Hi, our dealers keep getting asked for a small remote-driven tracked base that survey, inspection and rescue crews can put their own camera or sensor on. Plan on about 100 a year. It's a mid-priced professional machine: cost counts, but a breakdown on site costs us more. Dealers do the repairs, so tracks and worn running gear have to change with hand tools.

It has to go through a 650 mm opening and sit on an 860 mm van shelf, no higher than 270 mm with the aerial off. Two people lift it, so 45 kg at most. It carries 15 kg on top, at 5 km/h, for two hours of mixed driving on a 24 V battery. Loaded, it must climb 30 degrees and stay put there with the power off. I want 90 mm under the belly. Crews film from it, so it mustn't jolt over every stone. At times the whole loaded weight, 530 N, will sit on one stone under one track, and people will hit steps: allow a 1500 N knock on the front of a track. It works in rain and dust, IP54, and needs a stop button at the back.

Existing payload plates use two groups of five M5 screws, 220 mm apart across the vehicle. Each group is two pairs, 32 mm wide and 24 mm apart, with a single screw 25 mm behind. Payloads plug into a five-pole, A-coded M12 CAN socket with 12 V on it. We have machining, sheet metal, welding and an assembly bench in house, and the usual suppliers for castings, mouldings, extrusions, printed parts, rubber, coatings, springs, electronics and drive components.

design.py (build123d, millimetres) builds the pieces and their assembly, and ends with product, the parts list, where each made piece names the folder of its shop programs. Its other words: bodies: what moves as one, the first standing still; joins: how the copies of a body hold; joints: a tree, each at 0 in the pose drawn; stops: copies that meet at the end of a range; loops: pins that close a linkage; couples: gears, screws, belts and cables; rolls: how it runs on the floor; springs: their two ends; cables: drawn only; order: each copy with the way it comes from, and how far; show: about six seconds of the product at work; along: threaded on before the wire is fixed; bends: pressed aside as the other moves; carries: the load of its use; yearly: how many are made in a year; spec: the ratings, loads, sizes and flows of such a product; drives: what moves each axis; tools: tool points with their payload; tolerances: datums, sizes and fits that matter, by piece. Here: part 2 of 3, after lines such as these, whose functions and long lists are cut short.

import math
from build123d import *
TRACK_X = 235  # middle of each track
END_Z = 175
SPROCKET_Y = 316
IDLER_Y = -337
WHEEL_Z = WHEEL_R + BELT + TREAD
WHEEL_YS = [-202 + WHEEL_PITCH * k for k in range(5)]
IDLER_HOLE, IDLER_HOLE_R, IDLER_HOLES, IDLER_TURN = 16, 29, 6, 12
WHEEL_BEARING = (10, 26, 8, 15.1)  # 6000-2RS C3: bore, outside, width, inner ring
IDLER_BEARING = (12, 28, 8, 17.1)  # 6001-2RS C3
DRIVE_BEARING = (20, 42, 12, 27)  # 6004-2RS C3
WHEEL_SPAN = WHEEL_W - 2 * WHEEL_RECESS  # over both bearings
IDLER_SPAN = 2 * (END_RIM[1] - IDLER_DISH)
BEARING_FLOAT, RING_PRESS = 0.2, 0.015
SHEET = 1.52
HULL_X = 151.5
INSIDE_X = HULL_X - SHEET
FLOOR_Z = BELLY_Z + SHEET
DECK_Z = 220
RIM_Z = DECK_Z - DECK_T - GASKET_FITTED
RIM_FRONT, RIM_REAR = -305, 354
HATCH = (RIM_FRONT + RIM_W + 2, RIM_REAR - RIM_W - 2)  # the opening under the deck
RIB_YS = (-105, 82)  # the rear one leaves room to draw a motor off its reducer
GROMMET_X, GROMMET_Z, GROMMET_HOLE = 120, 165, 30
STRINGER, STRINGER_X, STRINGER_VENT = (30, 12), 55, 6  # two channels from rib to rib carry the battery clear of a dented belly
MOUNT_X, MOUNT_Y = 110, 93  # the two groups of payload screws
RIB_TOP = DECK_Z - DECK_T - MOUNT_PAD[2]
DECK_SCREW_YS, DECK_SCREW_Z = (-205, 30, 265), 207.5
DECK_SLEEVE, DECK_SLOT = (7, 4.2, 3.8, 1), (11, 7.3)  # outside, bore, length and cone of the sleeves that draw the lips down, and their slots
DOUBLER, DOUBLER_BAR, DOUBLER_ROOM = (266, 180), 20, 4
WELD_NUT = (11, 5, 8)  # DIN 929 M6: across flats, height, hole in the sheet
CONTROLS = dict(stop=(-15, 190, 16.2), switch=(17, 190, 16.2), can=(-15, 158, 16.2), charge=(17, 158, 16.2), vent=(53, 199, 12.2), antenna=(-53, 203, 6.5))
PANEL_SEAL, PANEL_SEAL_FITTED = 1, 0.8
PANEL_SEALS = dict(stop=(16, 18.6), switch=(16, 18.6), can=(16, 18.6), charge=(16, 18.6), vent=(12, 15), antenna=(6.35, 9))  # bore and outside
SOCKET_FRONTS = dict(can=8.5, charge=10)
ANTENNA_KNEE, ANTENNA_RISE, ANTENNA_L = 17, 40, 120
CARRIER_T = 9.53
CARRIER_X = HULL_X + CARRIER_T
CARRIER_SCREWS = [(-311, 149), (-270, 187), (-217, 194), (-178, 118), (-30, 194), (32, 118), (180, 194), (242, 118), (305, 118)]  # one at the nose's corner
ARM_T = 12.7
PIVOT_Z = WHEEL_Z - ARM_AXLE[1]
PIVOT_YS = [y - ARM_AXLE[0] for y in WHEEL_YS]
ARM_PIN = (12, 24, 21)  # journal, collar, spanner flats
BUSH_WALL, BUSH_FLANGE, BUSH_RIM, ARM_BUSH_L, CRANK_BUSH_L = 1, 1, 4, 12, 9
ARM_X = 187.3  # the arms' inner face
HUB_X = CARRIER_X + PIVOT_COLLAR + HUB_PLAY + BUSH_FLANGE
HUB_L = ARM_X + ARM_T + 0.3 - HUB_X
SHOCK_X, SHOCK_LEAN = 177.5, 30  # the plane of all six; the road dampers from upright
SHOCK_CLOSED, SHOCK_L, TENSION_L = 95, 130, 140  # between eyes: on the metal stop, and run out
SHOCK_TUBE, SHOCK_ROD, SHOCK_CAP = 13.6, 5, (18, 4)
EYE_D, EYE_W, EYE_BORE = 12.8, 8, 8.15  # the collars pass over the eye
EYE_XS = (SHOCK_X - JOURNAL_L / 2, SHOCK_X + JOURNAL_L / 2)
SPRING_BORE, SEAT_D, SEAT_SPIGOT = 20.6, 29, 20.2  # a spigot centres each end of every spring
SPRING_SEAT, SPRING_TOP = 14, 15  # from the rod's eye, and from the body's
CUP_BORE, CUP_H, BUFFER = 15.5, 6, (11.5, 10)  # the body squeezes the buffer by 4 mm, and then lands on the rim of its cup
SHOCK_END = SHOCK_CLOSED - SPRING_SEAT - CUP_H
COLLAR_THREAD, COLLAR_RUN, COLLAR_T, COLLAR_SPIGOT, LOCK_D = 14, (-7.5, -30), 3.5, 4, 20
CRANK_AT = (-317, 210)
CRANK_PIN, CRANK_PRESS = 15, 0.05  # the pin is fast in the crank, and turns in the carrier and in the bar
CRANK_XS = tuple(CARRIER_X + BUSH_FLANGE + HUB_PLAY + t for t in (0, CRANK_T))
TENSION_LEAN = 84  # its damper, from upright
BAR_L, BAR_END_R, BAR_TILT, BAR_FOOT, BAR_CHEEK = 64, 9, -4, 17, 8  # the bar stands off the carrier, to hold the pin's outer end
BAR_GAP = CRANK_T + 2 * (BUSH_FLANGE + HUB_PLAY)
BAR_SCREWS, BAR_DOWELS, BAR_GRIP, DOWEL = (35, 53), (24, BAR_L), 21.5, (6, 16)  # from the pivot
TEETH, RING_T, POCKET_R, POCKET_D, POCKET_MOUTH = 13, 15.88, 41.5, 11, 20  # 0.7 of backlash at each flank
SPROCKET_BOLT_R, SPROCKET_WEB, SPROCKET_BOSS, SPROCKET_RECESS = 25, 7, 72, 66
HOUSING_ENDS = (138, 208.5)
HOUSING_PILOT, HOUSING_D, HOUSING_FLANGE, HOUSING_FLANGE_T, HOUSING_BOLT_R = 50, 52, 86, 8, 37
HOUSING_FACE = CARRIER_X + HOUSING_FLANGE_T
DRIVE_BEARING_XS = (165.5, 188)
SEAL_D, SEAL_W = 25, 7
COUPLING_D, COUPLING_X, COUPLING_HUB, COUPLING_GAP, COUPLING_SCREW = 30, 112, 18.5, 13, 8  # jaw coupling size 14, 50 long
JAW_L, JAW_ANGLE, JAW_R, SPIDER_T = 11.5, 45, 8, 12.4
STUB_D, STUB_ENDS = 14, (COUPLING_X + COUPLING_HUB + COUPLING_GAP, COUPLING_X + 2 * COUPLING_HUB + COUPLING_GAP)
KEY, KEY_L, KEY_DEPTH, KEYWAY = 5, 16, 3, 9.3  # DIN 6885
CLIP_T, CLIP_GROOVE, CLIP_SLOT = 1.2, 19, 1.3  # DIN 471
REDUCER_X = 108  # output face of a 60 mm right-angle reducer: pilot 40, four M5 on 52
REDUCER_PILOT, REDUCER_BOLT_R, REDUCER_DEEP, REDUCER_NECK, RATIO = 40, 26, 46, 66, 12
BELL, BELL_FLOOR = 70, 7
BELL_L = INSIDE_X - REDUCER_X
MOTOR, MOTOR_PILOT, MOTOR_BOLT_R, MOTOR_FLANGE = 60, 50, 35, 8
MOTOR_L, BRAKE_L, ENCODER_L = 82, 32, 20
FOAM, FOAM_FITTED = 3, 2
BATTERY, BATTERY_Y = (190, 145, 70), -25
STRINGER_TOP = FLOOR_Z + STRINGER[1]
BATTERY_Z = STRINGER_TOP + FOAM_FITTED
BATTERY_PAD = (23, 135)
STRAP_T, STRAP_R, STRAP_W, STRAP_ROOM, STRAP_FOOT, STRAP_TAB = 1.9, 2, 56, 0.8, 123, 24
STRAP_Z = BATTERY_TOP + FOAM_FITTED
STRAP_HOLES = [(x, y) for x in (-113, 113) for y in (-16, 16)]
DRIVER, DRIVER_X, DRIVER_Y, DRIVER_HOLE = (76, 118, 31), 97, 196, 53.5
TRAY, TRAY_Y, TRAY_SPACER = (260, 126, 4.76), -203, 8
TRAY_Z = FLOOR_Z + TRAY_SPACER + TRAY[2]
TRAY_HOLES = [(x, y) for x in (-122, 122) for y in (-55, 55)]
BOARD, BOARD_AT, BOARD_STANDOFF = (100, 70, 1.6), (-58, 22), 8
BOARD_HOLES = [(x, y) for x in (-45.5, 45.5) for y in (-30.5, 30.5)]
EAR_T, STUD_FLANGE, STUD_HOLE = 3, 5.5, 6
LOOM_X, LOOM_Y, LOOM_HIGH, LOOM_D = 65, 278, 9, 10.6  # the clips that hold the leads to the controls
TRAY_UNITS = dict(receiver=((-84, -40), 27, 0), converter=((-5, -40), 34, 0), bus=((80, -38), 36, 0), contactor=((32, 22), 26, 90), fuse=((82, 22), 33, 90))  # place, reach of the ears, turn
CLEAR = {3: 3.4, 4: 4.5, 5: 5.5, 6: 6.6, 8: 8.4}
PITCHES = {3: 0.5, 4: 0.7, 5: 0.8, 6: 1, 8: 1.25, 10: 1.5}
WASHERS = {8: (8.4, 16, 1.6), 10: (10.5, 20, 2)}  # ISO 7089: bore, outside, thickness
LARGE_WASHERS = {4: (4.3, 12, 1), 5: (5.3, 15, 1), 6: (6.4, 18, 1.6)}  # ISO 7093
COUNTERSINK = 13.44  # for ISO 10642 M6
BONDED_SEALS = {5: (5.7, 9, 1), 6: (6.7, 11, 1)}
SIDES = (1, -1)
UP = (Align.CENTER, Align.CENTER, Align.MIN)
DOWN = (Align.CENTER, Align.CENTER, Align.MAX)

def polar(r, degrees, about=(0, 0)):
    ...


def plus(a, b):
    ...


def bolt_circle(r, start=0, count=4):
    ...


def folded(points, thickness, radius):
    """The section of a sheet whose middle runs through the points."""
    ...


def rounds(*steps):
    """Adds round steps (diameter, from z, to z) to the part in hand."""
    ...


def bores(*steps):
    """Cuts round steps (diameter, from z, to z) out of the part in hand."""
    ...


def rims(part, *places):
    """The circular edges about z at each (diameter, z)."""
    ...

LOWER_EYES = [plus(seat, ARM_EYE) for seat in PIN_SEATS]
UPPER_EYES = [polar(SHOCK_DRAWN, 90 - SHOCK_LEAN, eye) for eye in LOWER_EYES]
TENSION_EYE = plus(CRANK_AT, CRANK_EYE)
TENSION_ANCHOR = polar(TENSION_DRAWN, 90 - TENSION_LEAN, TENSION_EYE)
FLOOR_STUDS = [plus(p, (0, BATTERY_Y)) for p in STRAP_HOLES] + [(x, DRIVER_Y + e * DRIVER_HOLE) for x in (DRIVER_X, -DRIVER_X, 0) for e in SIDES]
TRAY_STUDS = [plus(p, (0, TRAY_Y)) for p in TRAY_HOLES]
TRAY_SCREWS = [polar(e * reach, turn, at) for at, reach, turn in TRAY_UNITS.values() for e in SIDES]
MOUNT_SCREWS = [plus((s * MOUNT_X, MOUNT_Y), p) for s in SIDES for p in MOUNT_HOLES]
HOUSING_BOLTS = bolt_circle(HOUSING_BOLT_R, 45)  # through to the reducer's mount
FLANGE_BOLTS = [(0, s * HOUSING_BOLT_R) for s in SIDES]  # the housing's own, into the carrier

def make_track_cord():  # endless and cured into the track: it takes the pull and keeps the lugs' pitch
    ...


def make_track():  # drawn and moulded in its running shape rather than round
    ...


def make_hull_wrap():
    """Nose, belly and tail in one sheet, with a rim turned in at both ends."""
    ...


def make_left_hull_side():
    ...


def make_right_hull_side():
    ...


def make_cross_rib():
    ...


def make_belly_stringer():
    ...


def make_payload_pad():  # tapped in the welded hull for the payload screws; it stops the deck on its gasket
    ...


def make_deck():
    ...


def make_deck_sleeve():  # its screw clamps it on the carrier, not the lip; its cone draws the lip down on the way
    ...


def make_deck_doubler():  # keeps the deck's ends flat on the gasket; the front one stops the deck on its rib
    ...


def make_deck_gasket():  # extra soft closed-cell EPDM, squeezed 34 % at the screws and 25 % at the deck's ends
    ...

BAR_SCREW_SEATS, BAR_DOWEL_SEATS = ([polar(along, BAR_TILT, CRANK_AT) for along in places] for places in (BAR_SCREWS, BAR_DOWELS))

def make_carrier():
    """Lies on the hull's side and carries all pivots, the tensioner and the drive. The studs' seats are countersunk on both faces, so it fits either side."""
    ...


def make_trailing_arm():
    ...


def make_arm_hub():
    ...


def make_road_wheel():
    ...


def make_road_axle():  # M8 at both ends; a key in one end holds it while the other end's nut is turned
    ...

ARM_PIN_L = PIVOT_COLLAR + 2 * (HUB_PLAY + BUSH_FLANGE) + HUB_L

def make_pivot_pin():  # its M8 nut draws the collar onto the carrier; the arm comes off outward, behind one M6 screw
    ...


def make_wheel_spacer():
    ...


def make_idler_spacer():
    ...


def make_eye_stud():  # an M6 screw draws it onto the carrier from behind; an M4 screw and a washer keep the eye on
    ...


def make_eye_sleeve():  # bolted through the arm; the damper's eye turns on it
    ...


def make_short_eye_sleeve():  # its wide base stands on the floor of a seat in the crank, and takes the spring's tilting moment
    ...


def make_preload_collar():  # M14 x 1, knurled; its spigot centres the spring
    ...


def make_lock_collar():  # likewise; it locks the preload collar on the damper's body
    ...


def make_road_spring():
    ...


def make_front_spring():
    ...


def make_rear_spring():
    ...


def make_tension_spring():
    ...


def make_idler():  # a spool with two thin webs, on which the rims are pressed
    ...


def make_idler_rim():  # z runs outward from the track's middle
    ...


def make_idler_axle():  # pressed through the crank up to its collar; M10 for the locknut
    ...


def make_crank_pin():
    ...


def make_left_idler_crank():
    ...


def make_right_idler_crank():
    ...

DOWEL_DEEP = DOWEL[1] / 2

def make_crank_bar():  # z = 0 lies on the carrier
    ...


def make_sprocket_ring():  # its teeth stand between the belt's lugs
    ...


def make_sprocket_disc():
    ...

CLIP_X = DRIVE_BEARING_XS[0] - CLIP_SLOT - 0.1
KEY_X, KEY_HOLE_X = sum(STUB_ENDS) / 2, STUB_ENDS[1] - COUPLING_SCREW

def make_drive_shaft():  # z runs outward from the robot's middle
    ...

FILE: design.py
def make_bearing_housing():  # z runs outward from the robot's middle; the long pilot carries the reducer's mount
    seat, width = DRIVE_BEARING[1] - RING_PRESS, DRIVE_BEARING[2]
    inner, outer = HOUSING_ENDS
    pilot, relief, mouth = HOUSING_PILOT - 0.04, DRIVE_BEARING[1] + 2, DRIVE_BEARING_XS[0] - 1
    with BuildPart() as housing:
        rounds((pilot, inner, CARRIER_X), (HOUSING_FLANGE, CARRIER_X, HOUSING_FACE), (HOUSING_D, HOUSING_FACE, outer))
        bores((DRIVE_BEARING[1] - 6, inner, outer), (relief, inner, mouth), (seat, inner, DRIVE_BEARING_XS[0] + width), (seat, DRIVE_BEARING_XS[1], outer))
        chamfer(rims(housing, (pilot, inner), (relief, inner), (seat, mouth), (seat, outer), (HOUSING_D, outer), (HOUSING_FLANGE, CARRIER_X), (HOUSING_FLANGE, HOUSING_FACE)), 0.6)
        with Locations(*[(x, y, HOUSING_FACE) for x, y in HOUSING_BOLTS + FLANGE_BOLTS]):
            Hole(CLEAR[6] / 2, HOUSING_FLANGE_T)
        with Locations(Location((0, 0, KEY_HOLE_X), (0, 90, 0))):
            Cylinder(CLEAR[6] / 2, HOUSING_PILOT, align=UP, mode=Mode.SUBTRACT)  # lets the coupling's set screw in
    return housing.part


BELL_THREAD, BELL_DRILL, BELL_SCALLOP = 14, 18, 10


def make_reducer_mount():  # holds the reducer in line with the bearing housing's pilot
    with BuildPart() as mount:
        with BuildSketch():
            RectangleRounded(BELL, BELL, 10)
        extrude(amount=BELL_L)
        bores((REDUCER_PILOT, 0, BELL_L), (HOUSING_PILOT, BELL_FLOOR, BELL_L))
        chamfer(rims(mount, (HOUSING_PILOT, BELL_L), (REDUCER_PILOT, 0)), 0.5)
        with Locations((0, 0, BELL_L)):
            with PolarLocations(REDUCER_BOLT_R, 4):
                CounterBoreHole(CLEAR[5] / 2, BELL_SCALLOP / 2, BELL_L - BELL_FLOOR)
            with Locations(*HOUSING_BOLTS):
                Hole(3, BELL_THREAD)
                Hole(2.5, BELL_DRILL)
    return mount.part


# ================================================================ what carries the electrics
def make_tray():
    with BuildPart() as tray:
        with BuildSketch():
            RectangleRounded(*TRAY[:2], 5)
        extrude(amount=TRAY[2])
        with Locations(*TRAY_HOLES):
            Hole(2.5)
        with Locations(*TRAY_SCREWS):
            Hole(2)
        with Locations(*[plus(BOARD_AT, p) for p in BOARD_HOLES]):
            Hole(1.5)
    return tray.part


STRAP_LEG, STRAP_END = (size / 2 + STRAP_ROOM + STRAP_T / 2 for size in BATTERY[:2])
STRAP_HIGH, STRAP_LOW = STRAP_Z + STRAP_T / 2, FLOOR_Z + STRAP_T / 2
STRAP_ACROSS = [(-STRAP_FOOT, STRAP_LOW), (-STRAP_LEG, STRAP_LOW), (-STRAP_LEG, STRAP_HIGH), (STRAP_LEG, STRAP_HIGH), (STRAP_LEG, STRAP_LOW), (STRAP_FOOT, STRAP_LOW)]
STRAP_ALONG = [(-STRAP_END, STRAP_HIGH - STRAP_TAB), (-STRAP_END, STRAP_HIGH), (STRAP_END, STRAP_HIGH), (STRAP_END, STRAP_HIGH - STRAP_TAB)]


def make_battery_strap():
    with BuildPart() as strap:
        with BuildSketch(Plane.XZ):
            add(folded(STRAP_ACROSS, STRAP_T, STRAP_R))
        extrude(amount=STRAP_W / 2, both=True)
        with BuildSketch(Plane.YZ):
            add(folded(STRAP_ALONG, STRAP_T, STRAP_R))
        extrude(amount=STRAP_W / 2, both=True)
        with Locations(*STRAP_HOLES):
            Hole(STUD_HOLE / 2)
    return strap.part


def make_battery_pad():
    with BuildPart() as pad:
        with BuildSketch():
            RectangleRounded(*BATTERY_PAD, 4)
        extrude(amount=FOAM)
    return pad.part


def make_control_board():
    with BuildPart() as board:
        with BuildSketch():
            Rectangle(*BOARD[:2])
        extrude(amount=BOARD[2])
        with Locations(*BOARD_HOLES):
            Hole(1.6)
    return board.part


# ================================================================ standard parts
def hexagon(across, low, high, mode=Mode.ADD):
    with BuildSketch(Plane.XY.offset(low), mode=Mode.PRIVATE) as face:
        RegularPolygon(across / 2, 6, major_radius=False)
    extrude(face.sketch, amount=high - low, mode=mode)


def make_cap_screw(d, length):  # ISO 4762
    head, key = {3: (5.5, 2.5), 4: (7, 3), 5: (8.5, 4), 6: (10, 5), 8: (13, 6)}[d]
    with BuildPart() as screw:
        rounds((d, -length, 0), (head, 0, d))
        chamfer(rims(screw, (head, d), (d, -length)), d / 10)
        hexagon(key, 0.45 * d, d, Mode.SUBTRACT)
    return screw.part


def make_button_screw(d, length):  # ISO 7380
    head, key = {4: (7.6, 2.5), 5: (9.5, 3), 6: (10.5, 4)}[d]
    high = 0.55 * d
    with BuildPart() as screw:
        with BuildSketch(Plane.XZ):
            with BuildLine():
                Polyline((0.65 * key, high), (0, high), (0, -length), (0.4 * d, -length), (d / 2, 0.1 * d - length), (d / 2, 0), (head / 2, 0), (head / 2, 0.15 * high))
                RadiusArc((head / 2, 0.15 * high), (0.65 * key, high), -0.6 * head)
            make_face()
        revolve(axis=Axis.Z)
        hexagon(key, 0.4 * high, high, Mode.SUBTRACT)
    return screw.part


def make_countersunk_screw(length):  # ISO 10642 M6
    with BuildPart() as screw:
        rounds((6, -length, 0))
        Cone(3, COUNTERSINK / 2, COUNTERSINK / 2 - 3, align=DOWN)
        chamfer(rims(screw, (6, -length)), 0.6)
        hexagon(4, -2.6, 0, Mode.SUBTRACT)
    return screw.part


def make_dowel():  # ISO 2338
    d, length = DOWEL
    with BuildPart() as dowel:
        rounds((d, 0, length))
        chamfer(rims(dowel, (d, 0), (d, length)), 0.6)
    return dowel.part


def make_set_screw():  # ISO 4026 M5 x 6
    with BuildPart() as screw:
        rounds((5, -6, 0))
        chamfer(rims(screw, (5, -6)), 0.6)
        hexagon(2.5, -2.3, 0, Mode.SUBTRACT)
    return screw.part


def make_locknut(d):  # ISO 7040
    across, nut, high = {8: (13, 6.8, 9.2), 10: (16, 8.4, 11.4)}[d]
    with BuildPart() as locknut:
        rounds((1.16 * across, 0, nut))
        chamfer(locknut.edges().filter_by(GeomType.CIRCLE), 0.085 * across)
        hexagon(across, 0, nut, Mode.INTERSECT)
        with Locations((0, 0, nut)):
            Cone(0.47 * across, 0.4 * across, high - nut, align=UP)
        bores((d, 0, high))
    return locknut.part


def make_flange_nut(d):  # DIN 6923; M5 is DIN 6927, which locks
    across, high, flange, edge = {4: (7, 4.6, 10, 0.8), 5: (8, 6.2, 11.8, 1), 8: (13, 8, 17.9, 1.2)}[d]
    with BuildPart() as nut:
        hexagon(across, 0, high)
        rounds((flange, 0, edge))
        with Locations((0, 0, edge)):
            Cone(flange / 2, 0.45 * across, 0.25 * (flange - across), align=UP)
        bores((d, 0, high))
    return nut.part


def make_weld_nut():  # DIN 929: its pilot centres it in the sheet's hole
    across, high, hole = WELD_NUT
    with BuildPart() as nut:
        hexagon(across, 0, high)
        rounds((hole - 0.1, -0.7, 0))
        bores((6, -0.7, high))
    return nut.part


def make_stud(length):  # ISO 13918 PT, M4: welded on, so that the belly has no holes
    with BuildPart() as stud:
        rounds((4, 0, length), (STUD_FLANGE, 0, 0.8))
        chamfer(rims(stud, (4, length)), 0.45)
    return stud.part


def make_washer(bore, outside, thickness):
    with BuildPart() as washer:
        rounds((outside, 0, thickness))
        bores((bore, 0, thickness))
    return washer.part


def make_bush(d, length):
    outside = d + 2 * BUSH_WALL
    with BuildPart() as bush:
        rounds((outside, BUSH_FLANGE - length, 0), (d + 2 * BUSH_RIM, 0, BUSH_FLANGE))
        bores((d + 0.06, -length, BUSH_FLANGE))
        chamfer(rims(bush, (outside, BUSH_FLANGE - length)), 0.4)
    return bush.part


def make_inner_ring(bearing):
    bore, _, width, ring = bearing
    with BuildPart() as inner:
        rounds((ring, 0, width))
        bores((bore, 0, width))
    return inner.part


def make_outer_ring(bearing):
    _, outside, width, ring = bearing
    with BuildPart() as outer:
        rounds((outside, 0, width))
        bores((ring + 0.1, 0, width))
        bores((ring + 0.6 * (outside - ring), 0, 0.3), (ring + 0.6 * (outside - ring), width - 0.3, width))
    return outer.part


def make_shaft_seal():
    r, out, w = SEAL_D / 2, DRIVE_BEARING[1] / 2, SEAL_W
    with BuildPart() as seal:
        with BuildSketch(Plane.XZ):
            Polygon((out - 0.6, 0), (out, 0.7), (out, w), (out - 2.2, w), (out - 2.2, 2), (r + 2.4, 2), (r + 2.4, w - 0.4), (r + 1.6, w - 0.4), (r, 5), (r + 1.4, 2), (r, 0.7), (r, 0), align=None)
        revolve(axis=Axis.Z)
    return seal.part


def make_circlip():
    r = CLIP_GROOVE / 2
    with BuildPart() as clip:
        with BuildSketch():
            with Locations((0, 0.5)):
                Circle(r + 2.1)
            with Locations((-3.8, -r - 1.2), (3.8, -r - 1.2)):
                Circle(2)
                Circle(1, mode=Mode.SUBTRACT)
            Circle(r, mode=Mode.SUBTRACT)
            Rectangle(3.4, 2 * r, align=(Align.CENTER, Align.MAX), mode=Mode.SUBTRACT)
        extrude(amount=CLIP_T)
    return clip.part


def make_key():
    with BuildPart() as key:
        with BuildSketch():
            SlotOverall(KEY_L, KEY)
        extrude(amount=KEY)
    return key.part


def make_standoff():
    with BuildPart() as standoff:
        hexagon(5.5, 0, BOARD_STANDOFF)
        rounds((2.35, -0.75, 0), (3, -6, -0.75))
        bores((3, BOARD_STANDOFF - 6, BOARD_STANDOFF))
    return standoff.part


def make_grommet():
    with BuildPart() as grommet:
        rounds((GROMMET_HOLE, -1, 1), (GROMMET_HOLE + 5, SHEET / 2, SHEET / 2 + 2), (GROMMET_HOLE + 5, -SHEET / 2 - 2, -SHEET / 2))
        bores((GROMMET_HOLE - 6, -3, 3))
        fillet(grommet.edges().group_by(Axis.Z)[0] + grommet.edges().group_by(Axis.Z)[-1], 0.8)
    return grommet.part


def make_cable_clip():
    with BuildPart() as clip:
        Box(20, 20, 2, align=UP)
        with BuildSketch(Plane.XZ):
            Rectangle(8, LOOM_HIGH, align=(Align.CENTER, Align.MIN))
            with Locations((0, LOOM_HIGH)):
                Circle(LOOM_D / 2 + 1.2)
                Circle(LOOM_D / 2, mode=Mode.SUBTRACT)
        extrude(amount=5, both=True)
    return clip.part


# ================================================================ bought units
def damper_eye(z):
    with BuildPart(mode=Mode.PRIVATE) as eye:
        with Locations(Location((0, 0, z), (0, 90, 0))):
            Sphere(EYE_D / 2)
            Box(2 * EYE_D, 2 * EYE_D, EYE_W, mode=Mode.INTERSECT)
            Hole(EYE_BORE / 2)
    return eye.part


PISTON_Z = SHOCK_CAP[1] - SHOCK_END


def make_damper_body(length):  # the upper eye is the origin
    with BuildPart() as body:
        add(damper_eye(0))
        rounds((6, -10, -5), (COLLAR_THREAD, COLLAR_RUN[1], COLLAR_RUN[0]), (SHOCK_TUBE, PISTON_Z, COLLAR_RUN[1]), (SHOCK_CAP[0], -SHOCK_END, PISTON_Z))
        chamfer(rims(body, (COLLAR_THREAD, COLLAR_RUN[0]), (SHOCK_CAP[0], -SHOCK_END), (SHOCK_CAP[0], PISTON_Z)), 0.4)
        bores((SHOCK_ROD + 0.1, -SHOCK_END, PISTON_Z), (11.1, PISTON_Z, PISTON_Z + length - SHOCK_CLOSED + 8))
    return body.part


def make_damper_rod(length):  # the lower eye is the origin
    piston, rim = length + PISTON_Z, SPRING_SEAT + CUP_H
    with BuildPart() as rod:
        add(damper_eye(0))
        rounds((6, 5, SPRING_SEAT), (SEAT_D, SPRING_SEAT - 2.5, SPRING_SEAT), (SEAT_SPIGOT, SPRING_SEAT, rim))
        bores((CUP_BORE, SPRING_SEAT, rim))
        chamfer(rims(rod, (SEAT_SPIGOT, rim)), 0.5)
        rounds((SHOCK_ROD, SPRING_SEAT, piston), (11, piston, piston + 5))
    return rod.part


def make_bump_buffer():
    d, top = BUFFER[0], SPRING_SEAT + BUFFER[1]
    with BuildPart() as buffer:
        rounds((d, SPRING_SEAT, top))
        chamfer(rims(buffer, (d, top)), 1)
        bores((SHOCK_ROD, SPRING_SEAT, top))
    return buffer.part


def jaws(count):
    """The jaws of a coupling, seen along its axis."""
    with BuildSketch(mode=Mode.PRIVATE) as face:
        with PolarLocations(0, count, start_angle=45):
            Polygon((0, 0), polar(COUPLING_D, -JAW_ANGLE / 2), polar(COUPLING_D, JAW_ANGLE / 2), align=None)
        Circle(COUPLING_D / 2, mode=Mode.INTERSECT)
        Circle(JAW_R, mode=Mode.SUBTRACT)
    return face.sketch


def make_coupling_hub():
    with BuildPart() as hub:
        rounds((COUPLING_D, 0, COUPLING_HUB))
        bores((STUB_D, 0, COUPLING_HUB))
        chamfer(rims(hub, (COUPLING_D, 0), (STUB_D, 0)), 0.5)
        Box(KEYWAY, KEY + 0.04, COUPLING_HUB, align=(Align.MIN, Align.CENTER, Align.MIN), mode=Mode.SUBTRACT)
        with Locations(Location((0, 0, COUPLING_SCREW), (0, 90, 0))):
            Cylinder(2.5, COUPLING_D, align=UP, mode=Mode.SUBTRACT)
        with BuildSketch(Plane.XY.offset(COUPLING_HUB)):
            add(jaws(2))
        extrude(amount=JAW_L)
        chamfer(hub.edges().group_by(Axis.Z)[-1].filter_by(GeomType.LINE), 1)
    return hub.part


def make_coupling_spider():
    with BuildPart() as spider:
        with BuildSketch():
            Circle(COUPLING_D / 2)
            Circle(5, mode=Mode.SUBTRACT)
            add(jaws(4), mode=Mode.SUBTRACT)
        extrude(amount=SPIDER_T / 2, both=True)
    return spider.part


REDUCER_INPUT = Location((0, -REDUCER_NECK, -REDUCER_DEEP), (-90, 0, 0))  # the motor's flange, z along its shaft


def make_reducer():
    with BuildPart() as case:
        rounds((REDUCER_PILOT - 0.03, 0, 3), (MOTOR, -REDUCER_DEEP - MOTOR / 2, 0))
        with BuildSketch(Plane(REDUCER_INPUT)):
            RectangleRounded(MOTOR + 2, MOTOR + 2, 4)
        extrude(amount=REDUCER_NECK)
        bores((17.1, -REDUCER_DEEP - 10, 3))
        with PolarLocations(REDUCER_BOLT_R, 4):
            Cylinder(2.5, 12, align=DOWN, mode=Mode.SUBTRACT)
        with Locations(REDUCER_INPUT):
            bores((MOTOR_PILOT, 0, 3.5), (24.1, 0, REDUCER_NECK - 8))
            with PolarLocations(MOTOR_BOLT_R, 4, start_angle=45):
                Cylinder(2.5, 12, align=UP, mode=Mode.SUBTRACT)
    return case.part


def make_reducer_output():
    end = COUPLING_X + COUPLING_HUB - REDUCER_X
    with BuildPart() as shaft:
        rounds((17, -REDUCER_DEEP - 9.9, COUPLING_X - REDUCER_X), (STUB_D - 0.01, 0, end))
        with BuildSketch(Plane.YZ):
            with Locations((0, end - COUPLING_HUB / 2)):
                SlotOverall(KEY_L, KEY, rotation=90)
        extrude(amount=STUB_D / 2 + KEY - KEY_DEPTH)
    return shaft.part


def make_reducer_input():  # a keyed hub for the motor's shaft
    with BuildPart() as hub:
        rounds((24, 3.2, REDUCER_NECK - 8.7))
        bores((STUB_D, 0, 30.1))
        Box(KEYWAY, KEY + 0.3, 30.1, align=(Align.MIN, Align.CENTER, Align.MIN), mode=Mode.SUBTRACT)
    return hub.part


def socket(z):
    """A keyed plug socket on the motor's upper side."""
    with Locations((0, -MOTOR / 2 - 1, z)):
        Box(20, 16, 14)
        Box(21, 6, 9, align=(Align.CENTER, Align.MAX, Align.CENTER), mode=Mode.SUBTRACT)


def make_motor():
    with BuildPart() as motor:
        with BuildSketch():
            RectangleRounded(MOTOR, MOTOR, 4)
        extrude(amount=-MOTOR_L)
        rounds((MOTOR_PILOT - 0.03, 0, 3))
        bores((STUB_D + 0.1, -MOTOR_L, 3), (32, 10 - MOTOR_L, -12))
        with PolarLocations(MOTOR_BOLT_R, 4, start_angle=45):
            Hole(CLEAR[5] / 2)
        with Locations(*[(s * MOTOR / 2, e * MOTOR / 2, -MOTOR_FLANGE) for s in SIDES for e in SIDES]):
            Box(21, 21, MOTOR_L, align=DOWN, mode=Mode.SUBTRACT)
        socket(-40)
    return motor.part


def make_motor_rotor():
    with BuildPart() as rotor:
        rounds((STUB_D, -MOTOR_L - BRAKE_L - 10, 30), (31, 10.1 - MOTOR_L, -12.1))
        with BuildSketch(Plane.YZ):
            with Locations((0, 17)):
                SlotOverall(20, KEY, rotation=90)
        extrude(amount=STUB_D / 2 + KEY - KEY_DEPTH)
    return rotor.part


def make_motor_brake():
    with BuildPart() as brake:
        rounds((MOTOR - 2, -MOTOR_L - BRAKE_L, -MOTOR_L))
        bores((STUB_D + 0.1, -MOTOR_L - BRAKE_L, -MOTOR_L))
        socket(-MOTOR_L - BRAKE_L / 2)
    return brake.part


def make_motor_encoder():
    top = -MOTOR_L - BRAKE_L
    with BuildPart() as encoder:
        rounds((MOTOR - 6, top - ENCODER_L, top))
        chamfer(rims(encoder, (MOTOR - 6, top - ENCODER_L)), 2)
        bores((STUB_D + 0.1, top - 11, top))
        socket(top - ENCODER_L / 2)
    return encoder.part


DRIVER_PLUGS = dict(encoder=-38, can=-20, link=-2, supply=16, motor=34)


def floor_unit(plugs):
    """A unit on two studs, which gives its heat to the belly."""
    w, length, high = DRIVER
    with BuildPart() as driver:
        with BuildSketch():
            RectangleRounded(w, length, 3)
        extrude(amount=EAR_T)
        with BuildSketch():
            RectangleRounded(w, length - 24, 2)
        extrude(amount=high - 6)
        with Locations((0, DRIVER_HOLE), (0, -DRIVER_HOLE)):
            Hole(STUD_HOLE / 2)
        with Locations(*[(0, y, 0) for y in plugs]):
            Box(22, 15, high, align=UP)
        with Locations(*[(0, y, high) for y in plugs]):
            Box(18, 11, 4, align=DOWN, mode=Mode.SUBTRACT)
    return driver.part


def make_driver():
    return floor_unit(DRIVER_PLUGS.values())


def make_brake_chopper():
    return floor_unit([DRIVER_PLUGS["link"]])


BATTERY_PLUGS = dict(power=(62, 52), charge=(62, -52))
BATTERY_SOCKETS = dict(power=(21, 10), charge=(16, 8))  # XT90 and XT60
SOCKET_HIGH = 7


def make_battery():
    with BuildPart() as battery:
        Box(*BATTERY, align=UP)
        fillet(battery.edges().filter_by(Axis.Z), 6)
        for name, (x, y) in BATTERY_PLUGS.items():
            with Locations((x, y, BATTERY[2] + SOCKET_HIGH)):
                Box(20, BATTERY_SOCKETS[name][0] + 4, 2 * SOCKET_HIGH)
                with Locations((10, 0)):
                    Box(8, *BATTERY_SOCKETS[name], mode=Mode.SUBTRACT)
    return battery.part


def ears(name, width):
    """The foot of a unit on the tray, with its two screw holes."""
    reach = TRAY_UNITS[name][1]
    with BuildSketch(mode=Mode.PRIVATE) as foot:
        RectangleRounded(2 * reach + 10, width, 4)
        with Locations((reach, 0), (-reach, 0)):
            Circle(CLEAR[4] / 2, mode=Mode.SUBTRACT)
    extrude(foot.sketch, amount=EAR_T)


def make_receiver():
    with BuildPart() as receiver:
        ears("receiver", 28)
        Box(42, 28, 14, align=UP)
        with Locations((-12, 0, 14), (12, 0, 14)):
            Box(9, 6, 4, align=UP)
    return receiver.part


def make_converter():
    with BuildPart() as converter:
        ears("converter", 36)
        Box(56, 36, 20, align=UP)
        with Locations((0, 0, 20)):
            with GridLocations(0, 6, 1, 5):
                Box(36, 3, 4, align=DOWN, mode=Mode.SUBTRACT)
    return converter.part


def terminal_studs(pitch, z):
    with Locations((-pitch / 2, 0, z), (pitch / 2, 0, z)):
        Cylinder(4.5, 4, align=UP)
        Cylinder(2.5, 9, align=UP)


BUS_BODY = (60, 40, 28)
BUS_TERMINALS = dict(pack=(-22, 12), drive=(0, 12), minus=(22, 12), switch=(11, 0), board=(-24, -12), converter=(-13, -12), right=(4, -12), left=(20, -12))


def make_bus_block():  # its fuses and studs lie under one clip-on cover
    with BuildPart() as block:
        ears("bus", 20)
        Box(*BUS_BODY, align=UP)
        fillet(block.edges().group_by(Axis.Z)[-1], 2)
        with Locations(*[(x, y, BUS_BODY[2]) for x, y in BUS_TERMINALS.values()]):
            Hole(4, 4)
    return block.part


def make_contactor():
    with BuildPart() as contactor:
        ears("contactor", 22)
        rounds((40, 0, 44))
        fillet(rims(contactor, (40, 44)), 2)
        Box(2, 30, 54, align=UP)
        terminal_studs(20, 44)
    return contactor.part


def make_fuse_holder():
    with BuildPart() as holder:
        ears("fuse", 22)
        Box(54, 22, 14, align=UP)
        Box(16, 12, 22, align=UP)  # the MIDI fuse
        terminal_studs(30, 14)
    return holder.part


# Panel parts: z = 0 is the rear wall's outer face, and +z points out of the hull.
def make_plain_nut(thread, across, low, high):
    with BuildPart() as nut:
        hexagon(across, low, high)
        bores((thread, low, high))
    return nut.part


def seal_seat(name, inside=False):
    """Cuts the recess for a panel part's sealing ring, on the panel's outer or inner side."""
    bore, outside = PANEL_SEALS[name]
    with BuildSketch(Plane.XY.offset(-SHEET - PANEL_SEAL_FITTED if inside else 0), mode=Mode.PRIVATE) as ring:
        Circle(outside / 2 + 0.4)
        Circle(bore / 2, mode=Mode.SUBTRACT)
    extrude(ring.sketch, amount=PANEL_SEAL_FITTED, mode=Mode.SUBTRACT)


def make_panel_seal(name):
    return make_washer(*PANEL_SEALS[name], PANEL_SEAL)


def make_stop_body():
    with BuildPart() as body:
        rounds((22, 0, 5), (16, -9.5, 0))
        seal_seat("stop")
        fillet(rims(body, (22, 5)), 1.2)
        bores((13.4, -5, 5))
    return body.part


def make_stop_head():
    with BuildPart() as head:
        rounds((30, 10, 20), (13.1, 0, 10))
        fillet(rims(head, (30, 20)), 7)
    return head.part


def make_stop_contacts():
    with BuildPart() as contacts:
        with Locations((0, 0, -9.5)):
            Box(20, 20, 6, align=DOWN)
        with Locations((-4.4, 0, -15.5), (4.4, 0, -15.5)):
            Box(8.5, 17.8, 12.5, align=DOWN)
        with Locations(*[(4.4 * s, 6.7 * e, -28) for s in SIDES for e in SIDES]):
            Box(2.8, 0.5, 6, align=DOWN)  # tabs
    return contacts.part


def make_switch_body():
    with BuildPart() as body:
        rounds((21, -22, -SHEET), (16, -SHEET, 6))
        seal_seat("switch", inside=True)
        bores((10.1, -8, 6), (13.1, -8, -4.9))
        with Locations((-1.5, 0, -22), (1.5, 0, -22)):
            Box(0.5, 2.8, 6, align=DOWN)  # tabs
    return body.part


def make_switch_knob():
    with BuildPart() as knob:
        rounds((13, -8, -5), (10, -8, 8), (15, 7, 10))
        with BuildSketch(Plane.XY.offset(10)):
            SlotOverall(15, 5)
        extrude(amount=9)
    return knob.part


def panel_socket(name, front, pins, circle):
    with BuildPart() as shell:
        rounds((16, -SHEET - 9, front), (21, -SHEET - 3, -SHEET))
        seal_seat(name, inside=True)
        bores((12, 0, front))
        with PolarLocations(circle / 2, pins):
            rounds((1.4, -SHEET - 13, front - 2))
    return shell.part


def make_can_socket():  # M12, A-coded, IEC 61076-2-101
    return panel_socket("can", SOCKET_FRONTS["can"], 5, 5.5)


def make_charge_socket():  # GX16
    return panel_socket("charge", SOCKET_FRONTS["charge"], 3, 7.6)


def make_socket_cap():  # z = 0 lies on the socket's front
    with BuildPart() as cap:
        rounds((19, -5, 1.5))
        fillet(rims(cap, (19, 1.5)), 1)
        bores((15.2, -5, 0))
    return cap.part


def make_vent():  # M12 x 1.5 breather with a membrane
    with BuildPart() as vent:
        hexagon(17, 0, 3)
        rounds((12, -10, 0), (16, 3, 7))
        seal_seat("vent")
        bores((6, -10, 2))
    return vent.part


def make_antenna_jack():  # SMA, 1/4-36
    with BuildPart() as jack:
        hexagon(11, -SHEET - 2, -SHEET)
        rounds((6.35, -SHEET, 9), (4, -SHEET - 12, -SHEET))
        seal_seat("antenna", inside=True)
    return jack.part


def make_antenna():  # the whip leans aft, and folds up at its knuckle when it meets a wall
    with BuildPart() as whip:
        rounds((10, 3, ANTENNA_KNEE))
        with Locations(Location((0, 0, ANTENNA_KNEE), (ANTENNA_RISE, 0, 0))):
            Sphere(5.5)
            Cone(4.7, 2.5, ANTENNA_L, align=UP)
        fillet(whip.edges().sort_by(Axis.Z)[-1], 2)
        bores((6.35, 3, 9.5))
    return whip.part


# ================================================================ places
def outward(side, x, y, z):
    """The piece's z points away from the robot's middle."""
    return Pos(side * x, y, z) * Rot(0, 90 * side, 0)


def inward(side, x, y, z):
    return Pos(side * x, y, z) * Rot(0, -90 * side, 0)


def plate(side, x, thickness, y=0, z=0):
    """A piece drawn in (y, z), with its inner face at x."""
    return Plane.YZ.offset(x if side > 0 else -x - thickness).location * Pos(y, z)


def drive(side, x):
    return outward(side, x, SPROCKET_Y, END_Z)


def panel(name):
    x, z, _ = CONTROLS[name]
    return Location((x, RIM_REAR, z), (-90, 0, 0))


def on_tray(name):
    at, _, turn = TRAY_UNITS[name]
    return Location((at[0], TRAY_Y + at[1], TRAY_Z), (0, 0, turn))


def shock(side, eye, lean):
    return Location((side * SHOCK_X, *eye), (-lean, 0, 0))


def beside(side, x, y, z):
    """A piece drawn in (y, z) whose z points outward: on the right its x points forward."""
    return Plane((side * x, y, z), x_dir=(0, side, 0), z_dir=(side, 0, 0)).location


STATIONS = [(side, k) for side in SIDES for k in range(len(WHEEL_YS))]
SHOCKS = [(s, UPPER_EYES[k], LOWER_EYES[k], SHOCK_LEAN) for s, k in STATIONS] + [(s, TENSION_ANCHOR, TENSION_EYE, TENSION_LEAN) for s in SIDES]
SPRING_KINDS = ["Front spring", *["Road spring"] * (len(WHEEL_YS) - 2), "Rear spring"] * 2 + ["Tension spring"] * 2
WHEEL_BEARING_XS = (TRACK_X - WHEEL_SPAN / 2, TRACK_X + WHEEL_SPAN / 2 - WHEEL_BEARING[2])
IDLER_BEARING_XS = (TRACK_X - IDLER_SPAN / 2, TRACK_X + IDLER_SPAN / 2 - IDLER_BEARING[2])
BOARD_Z = TRAY_Z + BOARD_STANDOFF
BOARD_SCREWS = [plus(plus(BOARD_AT, p), (0, TRAY_Y)) for p in BOARD_HOLES]
BEHIND_PANEL = Pos(0, 0, -SHEET - PANEL_SEAL)

if __name__ == "__main__":
    def copies(piece, places):
        return [place * piece for place in places]

    def springs_of(kind):
        return [place * Pos(0, 0, SPRING_SEAT) for place, name in zip(rods, SPRING_KINDS) if name == kind]

    def at_wheels(*xs, way=outward):
        return [way(s, x, WHEEL_YS[k], WHEEL_Z) for s, k in STATIONS for x in xs]

    def at_pivots(x, way=outward):
        return [way(s, x, PIVOT_YS[k], PIVOT_Z) for s, k in STATIONS]

    def at_cranks(x, way=outward):
        return [way(s, x, *CRANK_AT) for s in SIDES]

    def at_studs(x, way=outward):
        return [way(s, x, *upper) for s, upper, _, _ in SHOCKS]

    def at_arm_eyes(x, way=inward):
        return [way(s, x, *LOWER_EYES[k]) for s, k in STATIONS]

    def at_crank_eyes(x):
        return [outward(s, x, *TENSION_EYE) for s in SIDES]

    def at_idlers(*xs):
        return [outward(s, x, IDLER_Y, END_Z) for s in SIDES for x in xs]

    def at_drives(*xs):
        return [drive(s, x) for s in SIDES for x in xs]

    cases, rods = [shock(s, upper, lean) for s, upper, _, lean in SHOCKS], [shock(s, lower, lean) for s, _, lower, lean in SHOCKS]
    road = len(STATIONS)
    motors = [drive(s, REDUCER_X) * REDUCER_INPUT * Rot(0, 0, -90 * s) for s in SIDES]
    hubs = [place for s in SIDES for place in (drive(s, COUPLING_X), drive(s, STUB_ENDS[1]) * Rot(180, 0, 0))]

    assembly = Compound(children=[
        Location() * make_hull_wrap(),  # Hull wrap-1
        Location() * make_left_hull_side(),  # Left hull side-1

        Location() * make_right_hull_side(),  # Right hull side-1
        *copies(make_cross_rib(), [Pos(0, y, 0) for y in RIB_YS]),  # Cross rib
        *copies(make_belly_stringer(), [Pos(s * STRINGER_X, sum(RIB_YS) / 2) for s in SIDES]),  # Belly stringer
        *copies(make_weld_nut(), [inward(s, INSIDE_X, *p) for s in SIDES for p in CARRIER_SCREWS]),  # Side weld nut
        *copies(make_payload_pad(), [Pos(s * MOUNT_X, MOUNT_Y, RIB_TOP) for s in SIDES]),  # Payload pad
        *copies(make_stud(10), [Pos(x, y, FLOOR_Z) for x, y in FLOOR_STUDS]),  # Floor stud
        *copies(make_stud(20), [Pos(x, y, FLOOR_Z) for x, y in TRAY_STUDS]),  # Tray stud
        *copies(make_grommet(), [Location((s * GROMMET_X, y, GROMMET_Z), (90, 0, 0)) for y in RIB_YS for s in SIDES]),  # Grommet
        Pos(0, 0, RIM_Z) * make_deck_gasket(),  # Deck gasket-1
        Location() * make_deck(),  # Deck-1
        *copies(make_deck_doubler(), [Location((0, y + e * DOUBLER_ROOM, RIB_TOP), (0, 0, 90 - 90 * e)) for y, e in zip(HATCH, SIDES)]),  # Deck doubler
        *copies(make_washer(*BONDED_SEALS[5]), [Pos(x, y, DECK_Z) for x, y in MOUNT_SCREWS]),  # Payload seal
        *copies(make_cap_screw(5, 10), [Pos(x, y, DECK_Z + BONDED_SEALS[5][2]) for x, y in MOUNT_SCREWS]),  # Payload screw, thread lock
        *copies(make_deck_sleeve(), [inward(s, CARRIER_X + DECK_SLEEVE[2], y, DECK_SCREW_Z) for s in SIDES for y in DECK_SCREW_YS]),  # Deck sleeve
        *copies(make_button_screw(4, 10), [outward(s, CARRIER_X + DECK_SLEEVE[2], y, DECK_SCREW_Z) for s in SIDES for y in DECK_SCREW_YS]),  # Deck screw, thread lock
        *copies(make_carrier(), [plate(s, HULL_X, CARRIER_T) for s in SIDES]),  # Carrier
        *copies(make_button_screw(6, 20), [outward(s, CARRIER_X, *p) for s in SIDES for p in CARRIER_SCREWS]),  # Carrier screw, thread lock
        *copies(make_track(), [Pos(s * TRACK_X, 0, 0) for s in SIDES]),  # Track
        *copies(make_track_cord(), [Pos(s * TRACK_X, 0, 0) for s in SIDES]),  # Track cord
        *copies(make_trailing_arm(), [plate(s, ARM_X, ARM_T, PIVOT_YS[k], PIVOT_Z) for s, k in STATIONS]),  # Trailing arm
        *copies(make_arm_hub(), at_pivots(HUB_X)),  # Arm hub
        *copies(make_bush(ARM_PIN[0], ARM_BUSH_L), at_pivots(HUB_X, inward) + at_pivots(HUB_X + HUB_L)),  # Pivot bush
        *copies(make_pivot_pin(), at_pivots(CARRIER_X)),  # Pivot pin
        *copies(make_washer(*LARGE_WASHERS[6]), at_pivots(CARRIER_X + ARM_PIN_L)),  # Pivot washer
        *copies(make_cap_screw(6, 12), at_pivots(CARRIER_X + ARM_PIN_L + LARGE_WASHERS[6][2])),  # Pivot screw, thread lock
        *copies(make_flange_nut(8), at_pivots(HULL_X, inward) + at_wheels(ARM_X, way=inward)),  # Flange nut
        *copies(make_road_axle(), at_wheels(ARM_X + ARM_T)),  # Road axle
        *copies(make_road_wheel(), at_wheels(TRACK_X)),  # Road wheel
        *copies(make_inner_ring(WHEEL_BEARING), at_wheels(*WHEEL_BEARING_XS)),  # Wheel bearing inner ring
        *copies(make_outer_ring(WHEEL_BEARING), at_wheels(*WHEEL_BEARING_XS)),  # Wheel bearing outer ring
        *copies(make_wheel_spacer(), at_wheels(WHEEL_BEARING_XS[0] + WHEEL_BEARING[2])),  # Wheel spacer
        *copies(make_washer(*WASHERS[8]), at_wheels(TRACK_X + WHEEL_SPAN / 2)),  # Wheel washer
        *copies(make_locknut(8), at_wheels(TRACK_X + WHEEL_SPAN / 2 + WASHERS[8][2])),  # Wheel nut
        *copies(make_damper_body(SHOCK_L), cases[:road]),  # Damper body
        *copies(make_damper_rod(SHOCK_L), rods[:road]),  # Damper rod
        *copies(make_bump_buffer(), rods[:road]),  # Damper buffer
        *copies(make_damper_body(TENSION_L), cases[road:]),  # Tension damper body
        *copies(make_damper_rod(TENSION_L), rods[road:]),  # Tension damper rod
        *copies(make_bump_buffer(), rods[road:]),  # Tension damper buffer
        *copies(make_preload_collar(), [place * Pos(0, 0, COLLAR_T - SPRING_TOP) * Rot(180, 0, 0) for place in cases]),  # Preload collar
        *copies(make_lock_collar(), [place * Pos(0, 0, COLLAR_T - SPRING_TOP) for place in cases]),  # Lock collar
        *copies(make_road_spring(), springs_of("Road spring")),  # Road spring
        *copies(make_front_spring(), springs_of("Front spring")),  # Front spring
        *copies(make_rear_spring(), springs_of("Rear spring")),  # Rear spring
        *copies(make_tension_spring(), springs_of("Tension spring")),  # Tension spring
        *copies(make_eye_stud(), at_studs(CARRIER_X)),  # Eye stud
        *copies(make_countersunk_screw(12), at_studs(HULL_X, inward)),  # Stud screw, thread lock
        *copies(make_washer(*LARGE_WASHERS[4]), at_studs(EYE_XS[1])),  # Keeper washer
        *copies(make_button_screw(4, 8), at_studs(EYE_XS[1] + LARGE_WASHERS[4][2])),  # Keeper screw, thread lock
        *copies(make_eye_sleeve(), at_arm_eyes(ARM_X)),  # Eye sleeve
        *copies(make_washer(*LARGE_WASHERS[5]), at_arm_eyes(EYE_XS[0]) + at_crank_eyes(EYE_XS[1])),  # Eye washer
        *copies(make_cap_screw(5, 35), at_arm_eyes(EYE_XS[0] - LARGE_WASHERS[5][2])),  # Eye screw
        *copies(make_flange_nut(5), at_arm_eyes(ARM_X + ARM_T, outward)),  # Eye nut
        *copies(make_short_eye_sleeve(), at_crank_eyes(EYE_XS[0])),  # Short eye sleeve
        *copies(make_button_screw(5, 20), at_crank_eyes(EYE_XS[1] + LARGE_WASHERS[5][2])),  # Crank screw, thread lock
        *copies(make_crank_pin(), at_cranks(CRANK_XS[0])),  # Crank pin
        beside(1, CRANK_XS[0], *CRANK_AT) * make_left_idler_crank(),  # Left idler crank-1
        beside(-1, CRANK_XS[0], *CRANK_AT) * make_right_idler_crank(),  # Right idler crank-1
        *copies(make_bush(CRANK_PIN, CRANK_BUSH_L), at_cranks(CARRIER_X) + at_cranks(CARRIER_X + BAR_GAP, inward)),  # Crank bush
        *copies(make_crank_bar(), [beside(s, CARRIER_X, *CRANK_AT) * Rot(0, 0, 90 - s * (90 - BAR_TILT)) for s in SIDES]),  # Crank bar
        *copies(make_dowel(), [inward(s, CARRIER_X + DOWEL_DEEP, *p) for s in SIDES for p in BAR_DOWEL_SEATS]),  # Bar dowel
        *copies(make_cap_screw(6, 30), [outward(s, CARRIER_X + BAR_GRIP, *p) for s in SIDES for p in BAR_SCREW_SEATS]),  # Bar screw, thread lock
        *copies(make_idler_axle(), at_idlers(CRANK_XS[1])),  # Idler axle
        *copies(make_idler(), [outward(s, TRACK_X, IDLER_Y, END_Z) * Rot(0, 0, s * (90 + IDLER_TURN)) for s in SIDES]),  # Idler
        *copies(make_idler_rim(), [way(s, TRACK_X, IDLER_Y, END_Z) for s in SIDES for way in (inward, outward)]),  # Idler rim
        *copies(make_inner_ring(IDLER_BEARING), at_idlers(*IDLER_BEARING_XS)),  # Idler bearing inner ring
        *copies(make_outer_ring(IDLER_BEARING), at_idlers(*IDLER_BEARING_XS)),  # Idler bearing outer ring
        *copies(make_idler_spacer(), at_idlers(IDLER_BEARING_XS[0] + IDLER_BEARING[2])),  # Idler spacer
        *copies(make_washer(*WASHERS[10]), at_idlers(TRACK_X + IDLER_SPAN / 2)),  # Idler washer
        *copies(make_locknut(10), at_idlers(TRACK_X + IDLER_SPAN / 2 + WASHERS[10][2])),  # Idler nut
        *copies(make_bearing_housing(), at_drives(0)),  # Bearing housing
        *copies(make_washer(*BONDED_SEALS[6]), [place * Pos(*p) for bolts in (HOUSING_BOLTS, FLANGE_BOLTS) for place in at_drives(HOUSING_FACE) for p in bolts]),  # Housing seal
        *copies(make_cap_screw(6, 30), [place * Pos(*p) for place in at_drives(HOUSING_FACE + BONDED_SEALS[6][2]) for p in HOUSING_BOLTS]),  # Housing screw, thread lock
        *copies(make_cap_screw(6, 16), [place * Pos(*p) for place in at_drives(HOUSING_FACE + BONDED_SEALS[6][2]) for p in FLANGE_BOLTS]),  # Flange screw, thread lock
        *copies(make_inner_ring(DRIVE_BEARING), at_drives(*DRIVE_BEARING_XS)),  # Drive bearing inner ring
        *copies(make_outer_ring(DRIVE_BEARING), at_drives(*DRIVE_BEARING_XS)),  # Drive bearing outer ring
        *copies(make_shaft_seal(), [inward(s, HOUSING_ENDS[1], SPROCKET_Y, END_Z) for s in SIDES]),  # Shaft seal
        *copies(make_drive_shaft(), at_drives(0)),  # Drive shaft
        *copies(make_circlip(), at_drives(CLIP_X + CLIP_SLOT - CLIP_T)),  # Circlip
        *copies(make_key(), [place * Pos(STUB_D / 2 - KEY_DEPTH, 0, 0) * Rot(0, 90, 0) for place in at_drives(KEY_X)]),  # Shaft key
        *copies(make_sprocket_ring(), [plate(s, TRACK_X - RING_T / 2, RING_T, SPROCKET_Y, END_Z) for s in SIDES]),  # Sprocket ring
        *copies(make_sprocket_disc(), [way(s, TRACK_X + e * RING_T / 2, SPROCKET_Y, END_Z) for s in SIDES for way, e in ((inward, -1), (outward, 1))]),  # Sprocket disc
        *copies(make_cap_screw(6, 40), [place * Pos(*p) for place in at_drives(TRACK_X + RING_T / 2 + SPROCKET_WEB) for p in bolt_circle(SPROCKET_BOLT_R)]),  # Sprocket screw, thread lock
        *copies(make_coupling_hub(), hubs),  # Coupling hub
        *copies(make_coupling_spider(), at_drives(STUB_ENDS[0] - COUPLING_GAP / 2)),  # Coupling spider
        *copies(make_set_screw(), [place * Pos(COUPLING_D / 2, 0, COUPLING_SCREW) * Rot(0, 90, 0) for place in hubs]),  # Coupling screw, thread lock
        *copies(make_reducer_mount(), at_drives(REDUCER_X)),  # Reducer mount
        *copies(make_reducer(), at_drives(REDUCER_X)),  # Reducer
        *copies(make_reducer_output(), at_drives(REDUCER_X)),  # Reducer output
        *copies(make_reducer_input(), motors),  # Reducer input
        *copies(make_cap_screw(5, 16), [place * Pos(*p) for place in at_drives(REDUCER_X + BELL_FLOOR) for p in bolt_circle(REDUCER_BOLT_R)]),  # Reducer screw, thread lock
        *copies(make_motor(), motors),  # Drive motor
        *copies(make_motor_rotor(), motors),  # Motor rotor
        *copies(make_motor_brake(), motors),  # Motor brake
        *copies(make_motor_encoder(), motors),  # Motor encoder
        *copies(make_cap_screw(5, 16), [place * Pos(*p, -MOTOR_FLANGE) * Rot(180, 0, 0) for place in motors for p in bolt_circle(MOTOR_BOLT_R, 45)]),  # Motor screw, thread lock
        *copies(make_driver(), [Pos(s * DRIVER_X, DRIVER_Y, FLOOR_Z) for s in SIDES]),  # Motor driver
        Pos(0, DRIVER_Y, FLOOR_Z) * make_brake_chopper(),  # Brake chopper-1
        *copies(make_cable_clip(), [Location((s * LOOM_X, LOOM_Y, FLOOR_Z), (0, 0, 90)) for s in SIDES]),  # Cable clip
        *copies(make_battery_pad(), [Pos(s * STRINGER_X, BATTERY_Y, STRINGER_TOP) for s in SIDES] + [Pos(0, BATTERY_Y, STRAP_Z - FOAM) * Rot(0, 0, 90)]),  # Battery pad
        Pos(0, BATTERY_Y, BATTERY_Z) * make_battery(),  # Battery-1
        Pos(0, BATTERY_Y, 0) * make_battery_strap(),  # Battery strap-1
        *copies(make_washer(STUD_HOLE, 10, TRAY_SPACER), [Pos(x, y, FLOOR_Z) for x, y in TRAY_STUDS]),  # Tray spacer
        Pos(0, TRAY_Y, TRAY_Z - TRAY[2]) * make_tray(),  # Tray-1
        *copies(make_flange_nut(4), [Pos(x, y, z) for (x, y), z in zip(FLOOR_STUDS + TRAY_STUDS, [FLOOR_Z + STRAP_T] * 4 + [FLOOR_Z + EAR_T] * 6 + [TRAY_Z] * 4)]),  # Stud nut
        *copies(make_standoff(), [Pos(x, y, TRAY_Z) for x, y in BOARD_SCREWS]),  # Standoff
        Pos(BOARD_AT[0], TRAY_Y + BOARD_AT[1], BOARD_Z) * make_control_board(),  # Control board-1
        *copies(make_cap_screw(3, 6), [Pos(x, y, BOARD_Z + BOARD[2]) for x, y in BOARD_SCREWS]),  # Board screw, thread lock
        on_tray("receiver") * make_receiver(),  # Radio receiver-1
        on_tray("converter") * make_converter(),  # Converter-1
        on_tray("bus") * make_bus_block(),  # Bus block-1
        on_tray("contactor") * make_contactor(),  # Contactor-1
        on_tray("fuse") * make_fuse_holder(),  # Fuse holder-1
        *copies(make_button_screw(4, 8), [Pos(x, TRAY_Y + y, TRAY_Z + EAR_T) for x, y in TRAY_SCREWS]),  # Tray screw, nylon patch
        panel("stop") * make_stop_body(),  # Emergency stop body-1
        panel("stop") * make_panel_seal("stop"),  # Emergency stop seal-1
        panel("stop") * make_stop_head(),  # Emergency stop head-1
        panel("stop") * make_plain_nut(16, 19, -SHEET - 4, -SHEET),  # Emergency stop nut-1
        panel("stop") * make_stop_contacts(),  # Emergency stop contacts-1
        panel("switch") * make_switch_body(),  # Main switch-1
        panel("switch") * BEHIND_PANEL * make_panel_seal("switch"),  # Main switch seal-1
        panel("switch") * make_switch_knob(),  # Main switch knob-1
        panel("switch") * make_plain_nut(16, 19, 0, 3),  # Main switch nut-1
        panel("can") * make_can_socket(),  # CAN socket-1
        panel("can") * BEHIND_PANEL * make_panel_seal("can"),  # CAN socket seal-1
        panel("can") * make_plain_nut(16, 19, 0, 3),  # CAN socket nut-1
        panel("charge") * make_charge_socket(),  # Charge socket-1
        panel("charge") * BEHIND_PANEL * make_panel_seal("charge"),  # Charge socket seal-1
        panel("charge") * make_plain_nut(16, 18, 0, 2),  # Charge socket nut-1
        *copies(make_socket_cap(), [panel(name) * Pos(0, 0, front) for name, front in SOCKET_FRONTS.items()]),  # Socket cap
        panel("vent") * make_vent(),  # Breather vent-1
        panel("vent") * make_panel_seal("vent"),  # Vent seal-1
        panel("vent") * make_plain_nut(12, 15, -SHEET - 3, -SHEET),  # Vent nut-1
        panel("antenna") * make_antenna_jack(),  # Antenna jack-1
        panel("antenna") * BEHIND_PANEL * make_panel_seal("antenna"),  # Antenna seal-1
        panel("antenna") * make_plain_nut(6.35, 8, 0, 2),  # Antenna nut-1
        panel("antenna") * make_antenna(),  # Antenna-1
    ])


# ================================================================ product
def named(piece, *numbers):
    return [f"{piece}-{n}" for n in numbers]


def made(piece, material, finish, **more):
    return {piece: dict(folder=piece.lower().replace(" ", "_"), material=material, finish=finish, **more)}


def unit(name, finish, grams, material="steel", **more):
    return dict(bought=name, finish=finish, material=material, grams=grams, **more)


def thread(male, d, pitch, start, end, at=(0, 0), place=Location()):
    return {"male": male, "d": d, "pitch": pitch, "from": list((place * Pos(*at, start)).position), "to": list((place * Pos(*at, end)).position)}


def put(copies, way, travel=60):
    return {"put": copies if isinstance(copies, list) else [copies], "from": list(way), "travel": travel}


def lowered(copies, *moves):
    """Comes down through the hatch, then goes to its place; the moves are given from there outward."""
    return {"put": copies, "path": [*map(list, moves), [0, 0, 130]]}


def hinge(name, moves, at, on="frame", axis=(1, 0, 0), **more):
    return dict(name=name, type="hinge", on=on, moves=moves, at=list(at), axis=list(axis), **more)


STEEL, ALUMINIUM, SHEET_ALUMINIUM, BAR_STEEL, SLEEVE_STEEL = "steel DC01", "aluminium 6061-T6", "aluminium 5052-H32", "free-cutting steel 11SMnPb30", "stainless steel 420"
GLOSS, ANODISED, ZINC, BLACK_ZINC, FLAKE = "black paint", "black anodised", "zinc steel", "black zinc", "black zinc flake"
DAMPERS = {name: f"oil damper for coil-over, {length} mm between eyes, {length - SHOCK_CLOSED} mm stroke to a metal stop, with buffer, body M14 x 1" for name, length in (("Damper", SHOCK_L), ("Tension damper", TENSION_L))}
DRIVE_MOTOR = "brushless motor 60 mm, 24 V 250 W, 0.8 N m at 3000 rpm, with 2 N m spring brake 24 V 7 W and 1000-line encoder"
REDUCER = "right-angle planetary reducer 60 mm with a bevel output stage, 12:1, 30 N m"
STOP = "sealed emergency stop button IP65 for a 16.2 mm hole, collar 22, head 30 x 20 high, latching, two NC contacts 24 V 3 A"
SWITCH = "sealed rotary on-off switch IP65, 30 V 10 A, M16 x 1 panel mount"
CAN_SOCKET = "M12 panel socket, A-coded, 5 poles, 60 V 4 A, M16 x 1.5 body"
CHARGE_SOCKET = "GX16-3 charging socket, 7 A, M16 x 1 body"
VENT = "breather vent M12 x 1.5, IP67"
JACK = "SMA bulkhead jack 1/4-36, 50 ohm"
SMA_PITCH = 25.4 / 36

pieces = {
    **made("Hull wrap", STEEL, GLOSS), **made("Left hull side", STEEL, GLOSS), **made("Right hull side", STEEL, GLOSS), **made("Cross rib", STEEL, GLOSS), **made("Belly stringer", STEEL, GLOSS),
    **made("Payload pad", "mild steel S235", GLOSS), **made("Deck", SHEET_ALUMINIUM, GLOSS), **made("Deck doubler", ALUMINIUM, "aluminium"), **made("Deck gasket", "foam", "black foam"),
    **made("Deck sleeve", "stainless steel 303", "stainless steel"),
    **made("Carrier", ALUMINIUM, ANODISED), **made("Track", "rubber NR", "black rubber"),
    **made("Trailing arm", ALUMINIUM, ANODISED), **made("Arm hub", ALUMINIUM, ANODISED), **made("Road wheel", ALUMINIUM, ANODISED),
    **made("Road axle", "steel C45", BLACK_ZINC), **made("Wheel spacer", BAR_STEEL, BLACK_ZINC), **made("Idler spacer", BAR_STEEL, BLACK_ZINC),
    **made("Pivot pin", "steel C45", BLACK_ZINC), **made("Crank pin", "stainless steel 303", "stainless steel"), **made("Preload collar", ALUMINIUM, ANODISED), **made("Lock collar", ALUMINIUM, ANODISED),
    **made("Eye sleeve", SLEEVE_STEEL, "stainless steel"), **made("Short eye sleeve", SLEEVE_STEEL, "stainless steel"), **made("Eye stud", SLEEVE_STEEL, "stainless steel"),
    **made("Road spring", "spring steel", GLOSS), **made("Front spring", "spring steel", GLOSS), **made("Rear spring", "spring steel", GLOSS), **made("Tension spring", "spring steel", GLOSS),
    **made("Left idler crank", ALUMINIUM, ANODISED), **made("Right idler crank", ALUMINIUM, ANODISED), **made("Crank bar", ALUMINIUM, ANODISED),
    **made("Idler", ALUMINIUM, ANODISED), **made("Idler rim", ALUMINIUM, ANODISED), **made("Idler axle", "steel C45", BLACK_ZINC),
    **made("Sprocket ring", ALUMINIUM, ANODISED), **made("Sprocket disc", ALUMINIUM, ANODISED), **made("Drive shaft", "steel C45", BLACK_ZINC),
    **made("Bearing housing", ALUMINIUM, ANODISED), **made("Reducer mount", ALUMINIUM, ANODISED),
    **made("Tray", SHEET_ALUMINIUM, "aluminium"), **made("Battery strap", SHEET_ALUMINIUM, "aluminium"), **made("Battery pad", "foam", "black foam"),
    **made("Control board", "FR4", "green plastic"),
    **{name: dict(bought=size, finish=FLAKE) for name, size in {
        "Payload screw, thread lock": "ISO4762 M5x10", "Deck screw, thread lock": "ISO7380 M4x10", "Carrier screw, thread lock": "ISO7380 M6x20", "Eye screw": "ISO4762 M5x35", "Crank screw, thread lock": "ISO7380 M5x20",
        "Stud screw, thread lock": "ISO10642 M6x12", "Keeper screw, thread lock": "ISO7380 M4x8", "Bar screw, thread lock": "ISO4762 M6x30", "Bar dowel": "ISO2338 6x16",
        "Flange screw, thread lock": "ISO4762 M6x16", "Housing screw, thread lock": "ISO4762 M6x30", "Sprocket screw, thread lock": "ISO4762 M6x40", "Coupling screw, thread lock": "ISO4026 M5x6", "Reducer screw, thread lock": "ISO4762 M5x16",
        "Motor screw, thread lock": "ISO4762 M5x16", "Board screw, thread lock": "ISO4762 M3x6", "Tray screw, nylon patch": "ISO7380 M4x8", "Pivot screw, thread lock": "ISO4762 M6x12",
        "Wheel washer": "ISO7089 M8", "Wheel nut": "ISO7040 M8", "Idler washer": "ISO7089 M10", "Idler nut": "ISO7040 M10"}.items()},
    **{name: unit(f"steel welding stud ISO 13918 PT M4 x {length}", "steel", length / 10, threads=[thread(True, 4, PITCHES[4], length, 1)]) for name, length in (("Floor stud", 10), ("Tray stud", 20))},
    **{f"{name} bearing {ring} ring": dict(bought=f"BEARING {size}-2RS C3", finish="steel", material="steel") for name, size in (("Wheel", 6000), ("Idler", 6001), ("Drive", 6004)) for ring in ("inner", "outer")},
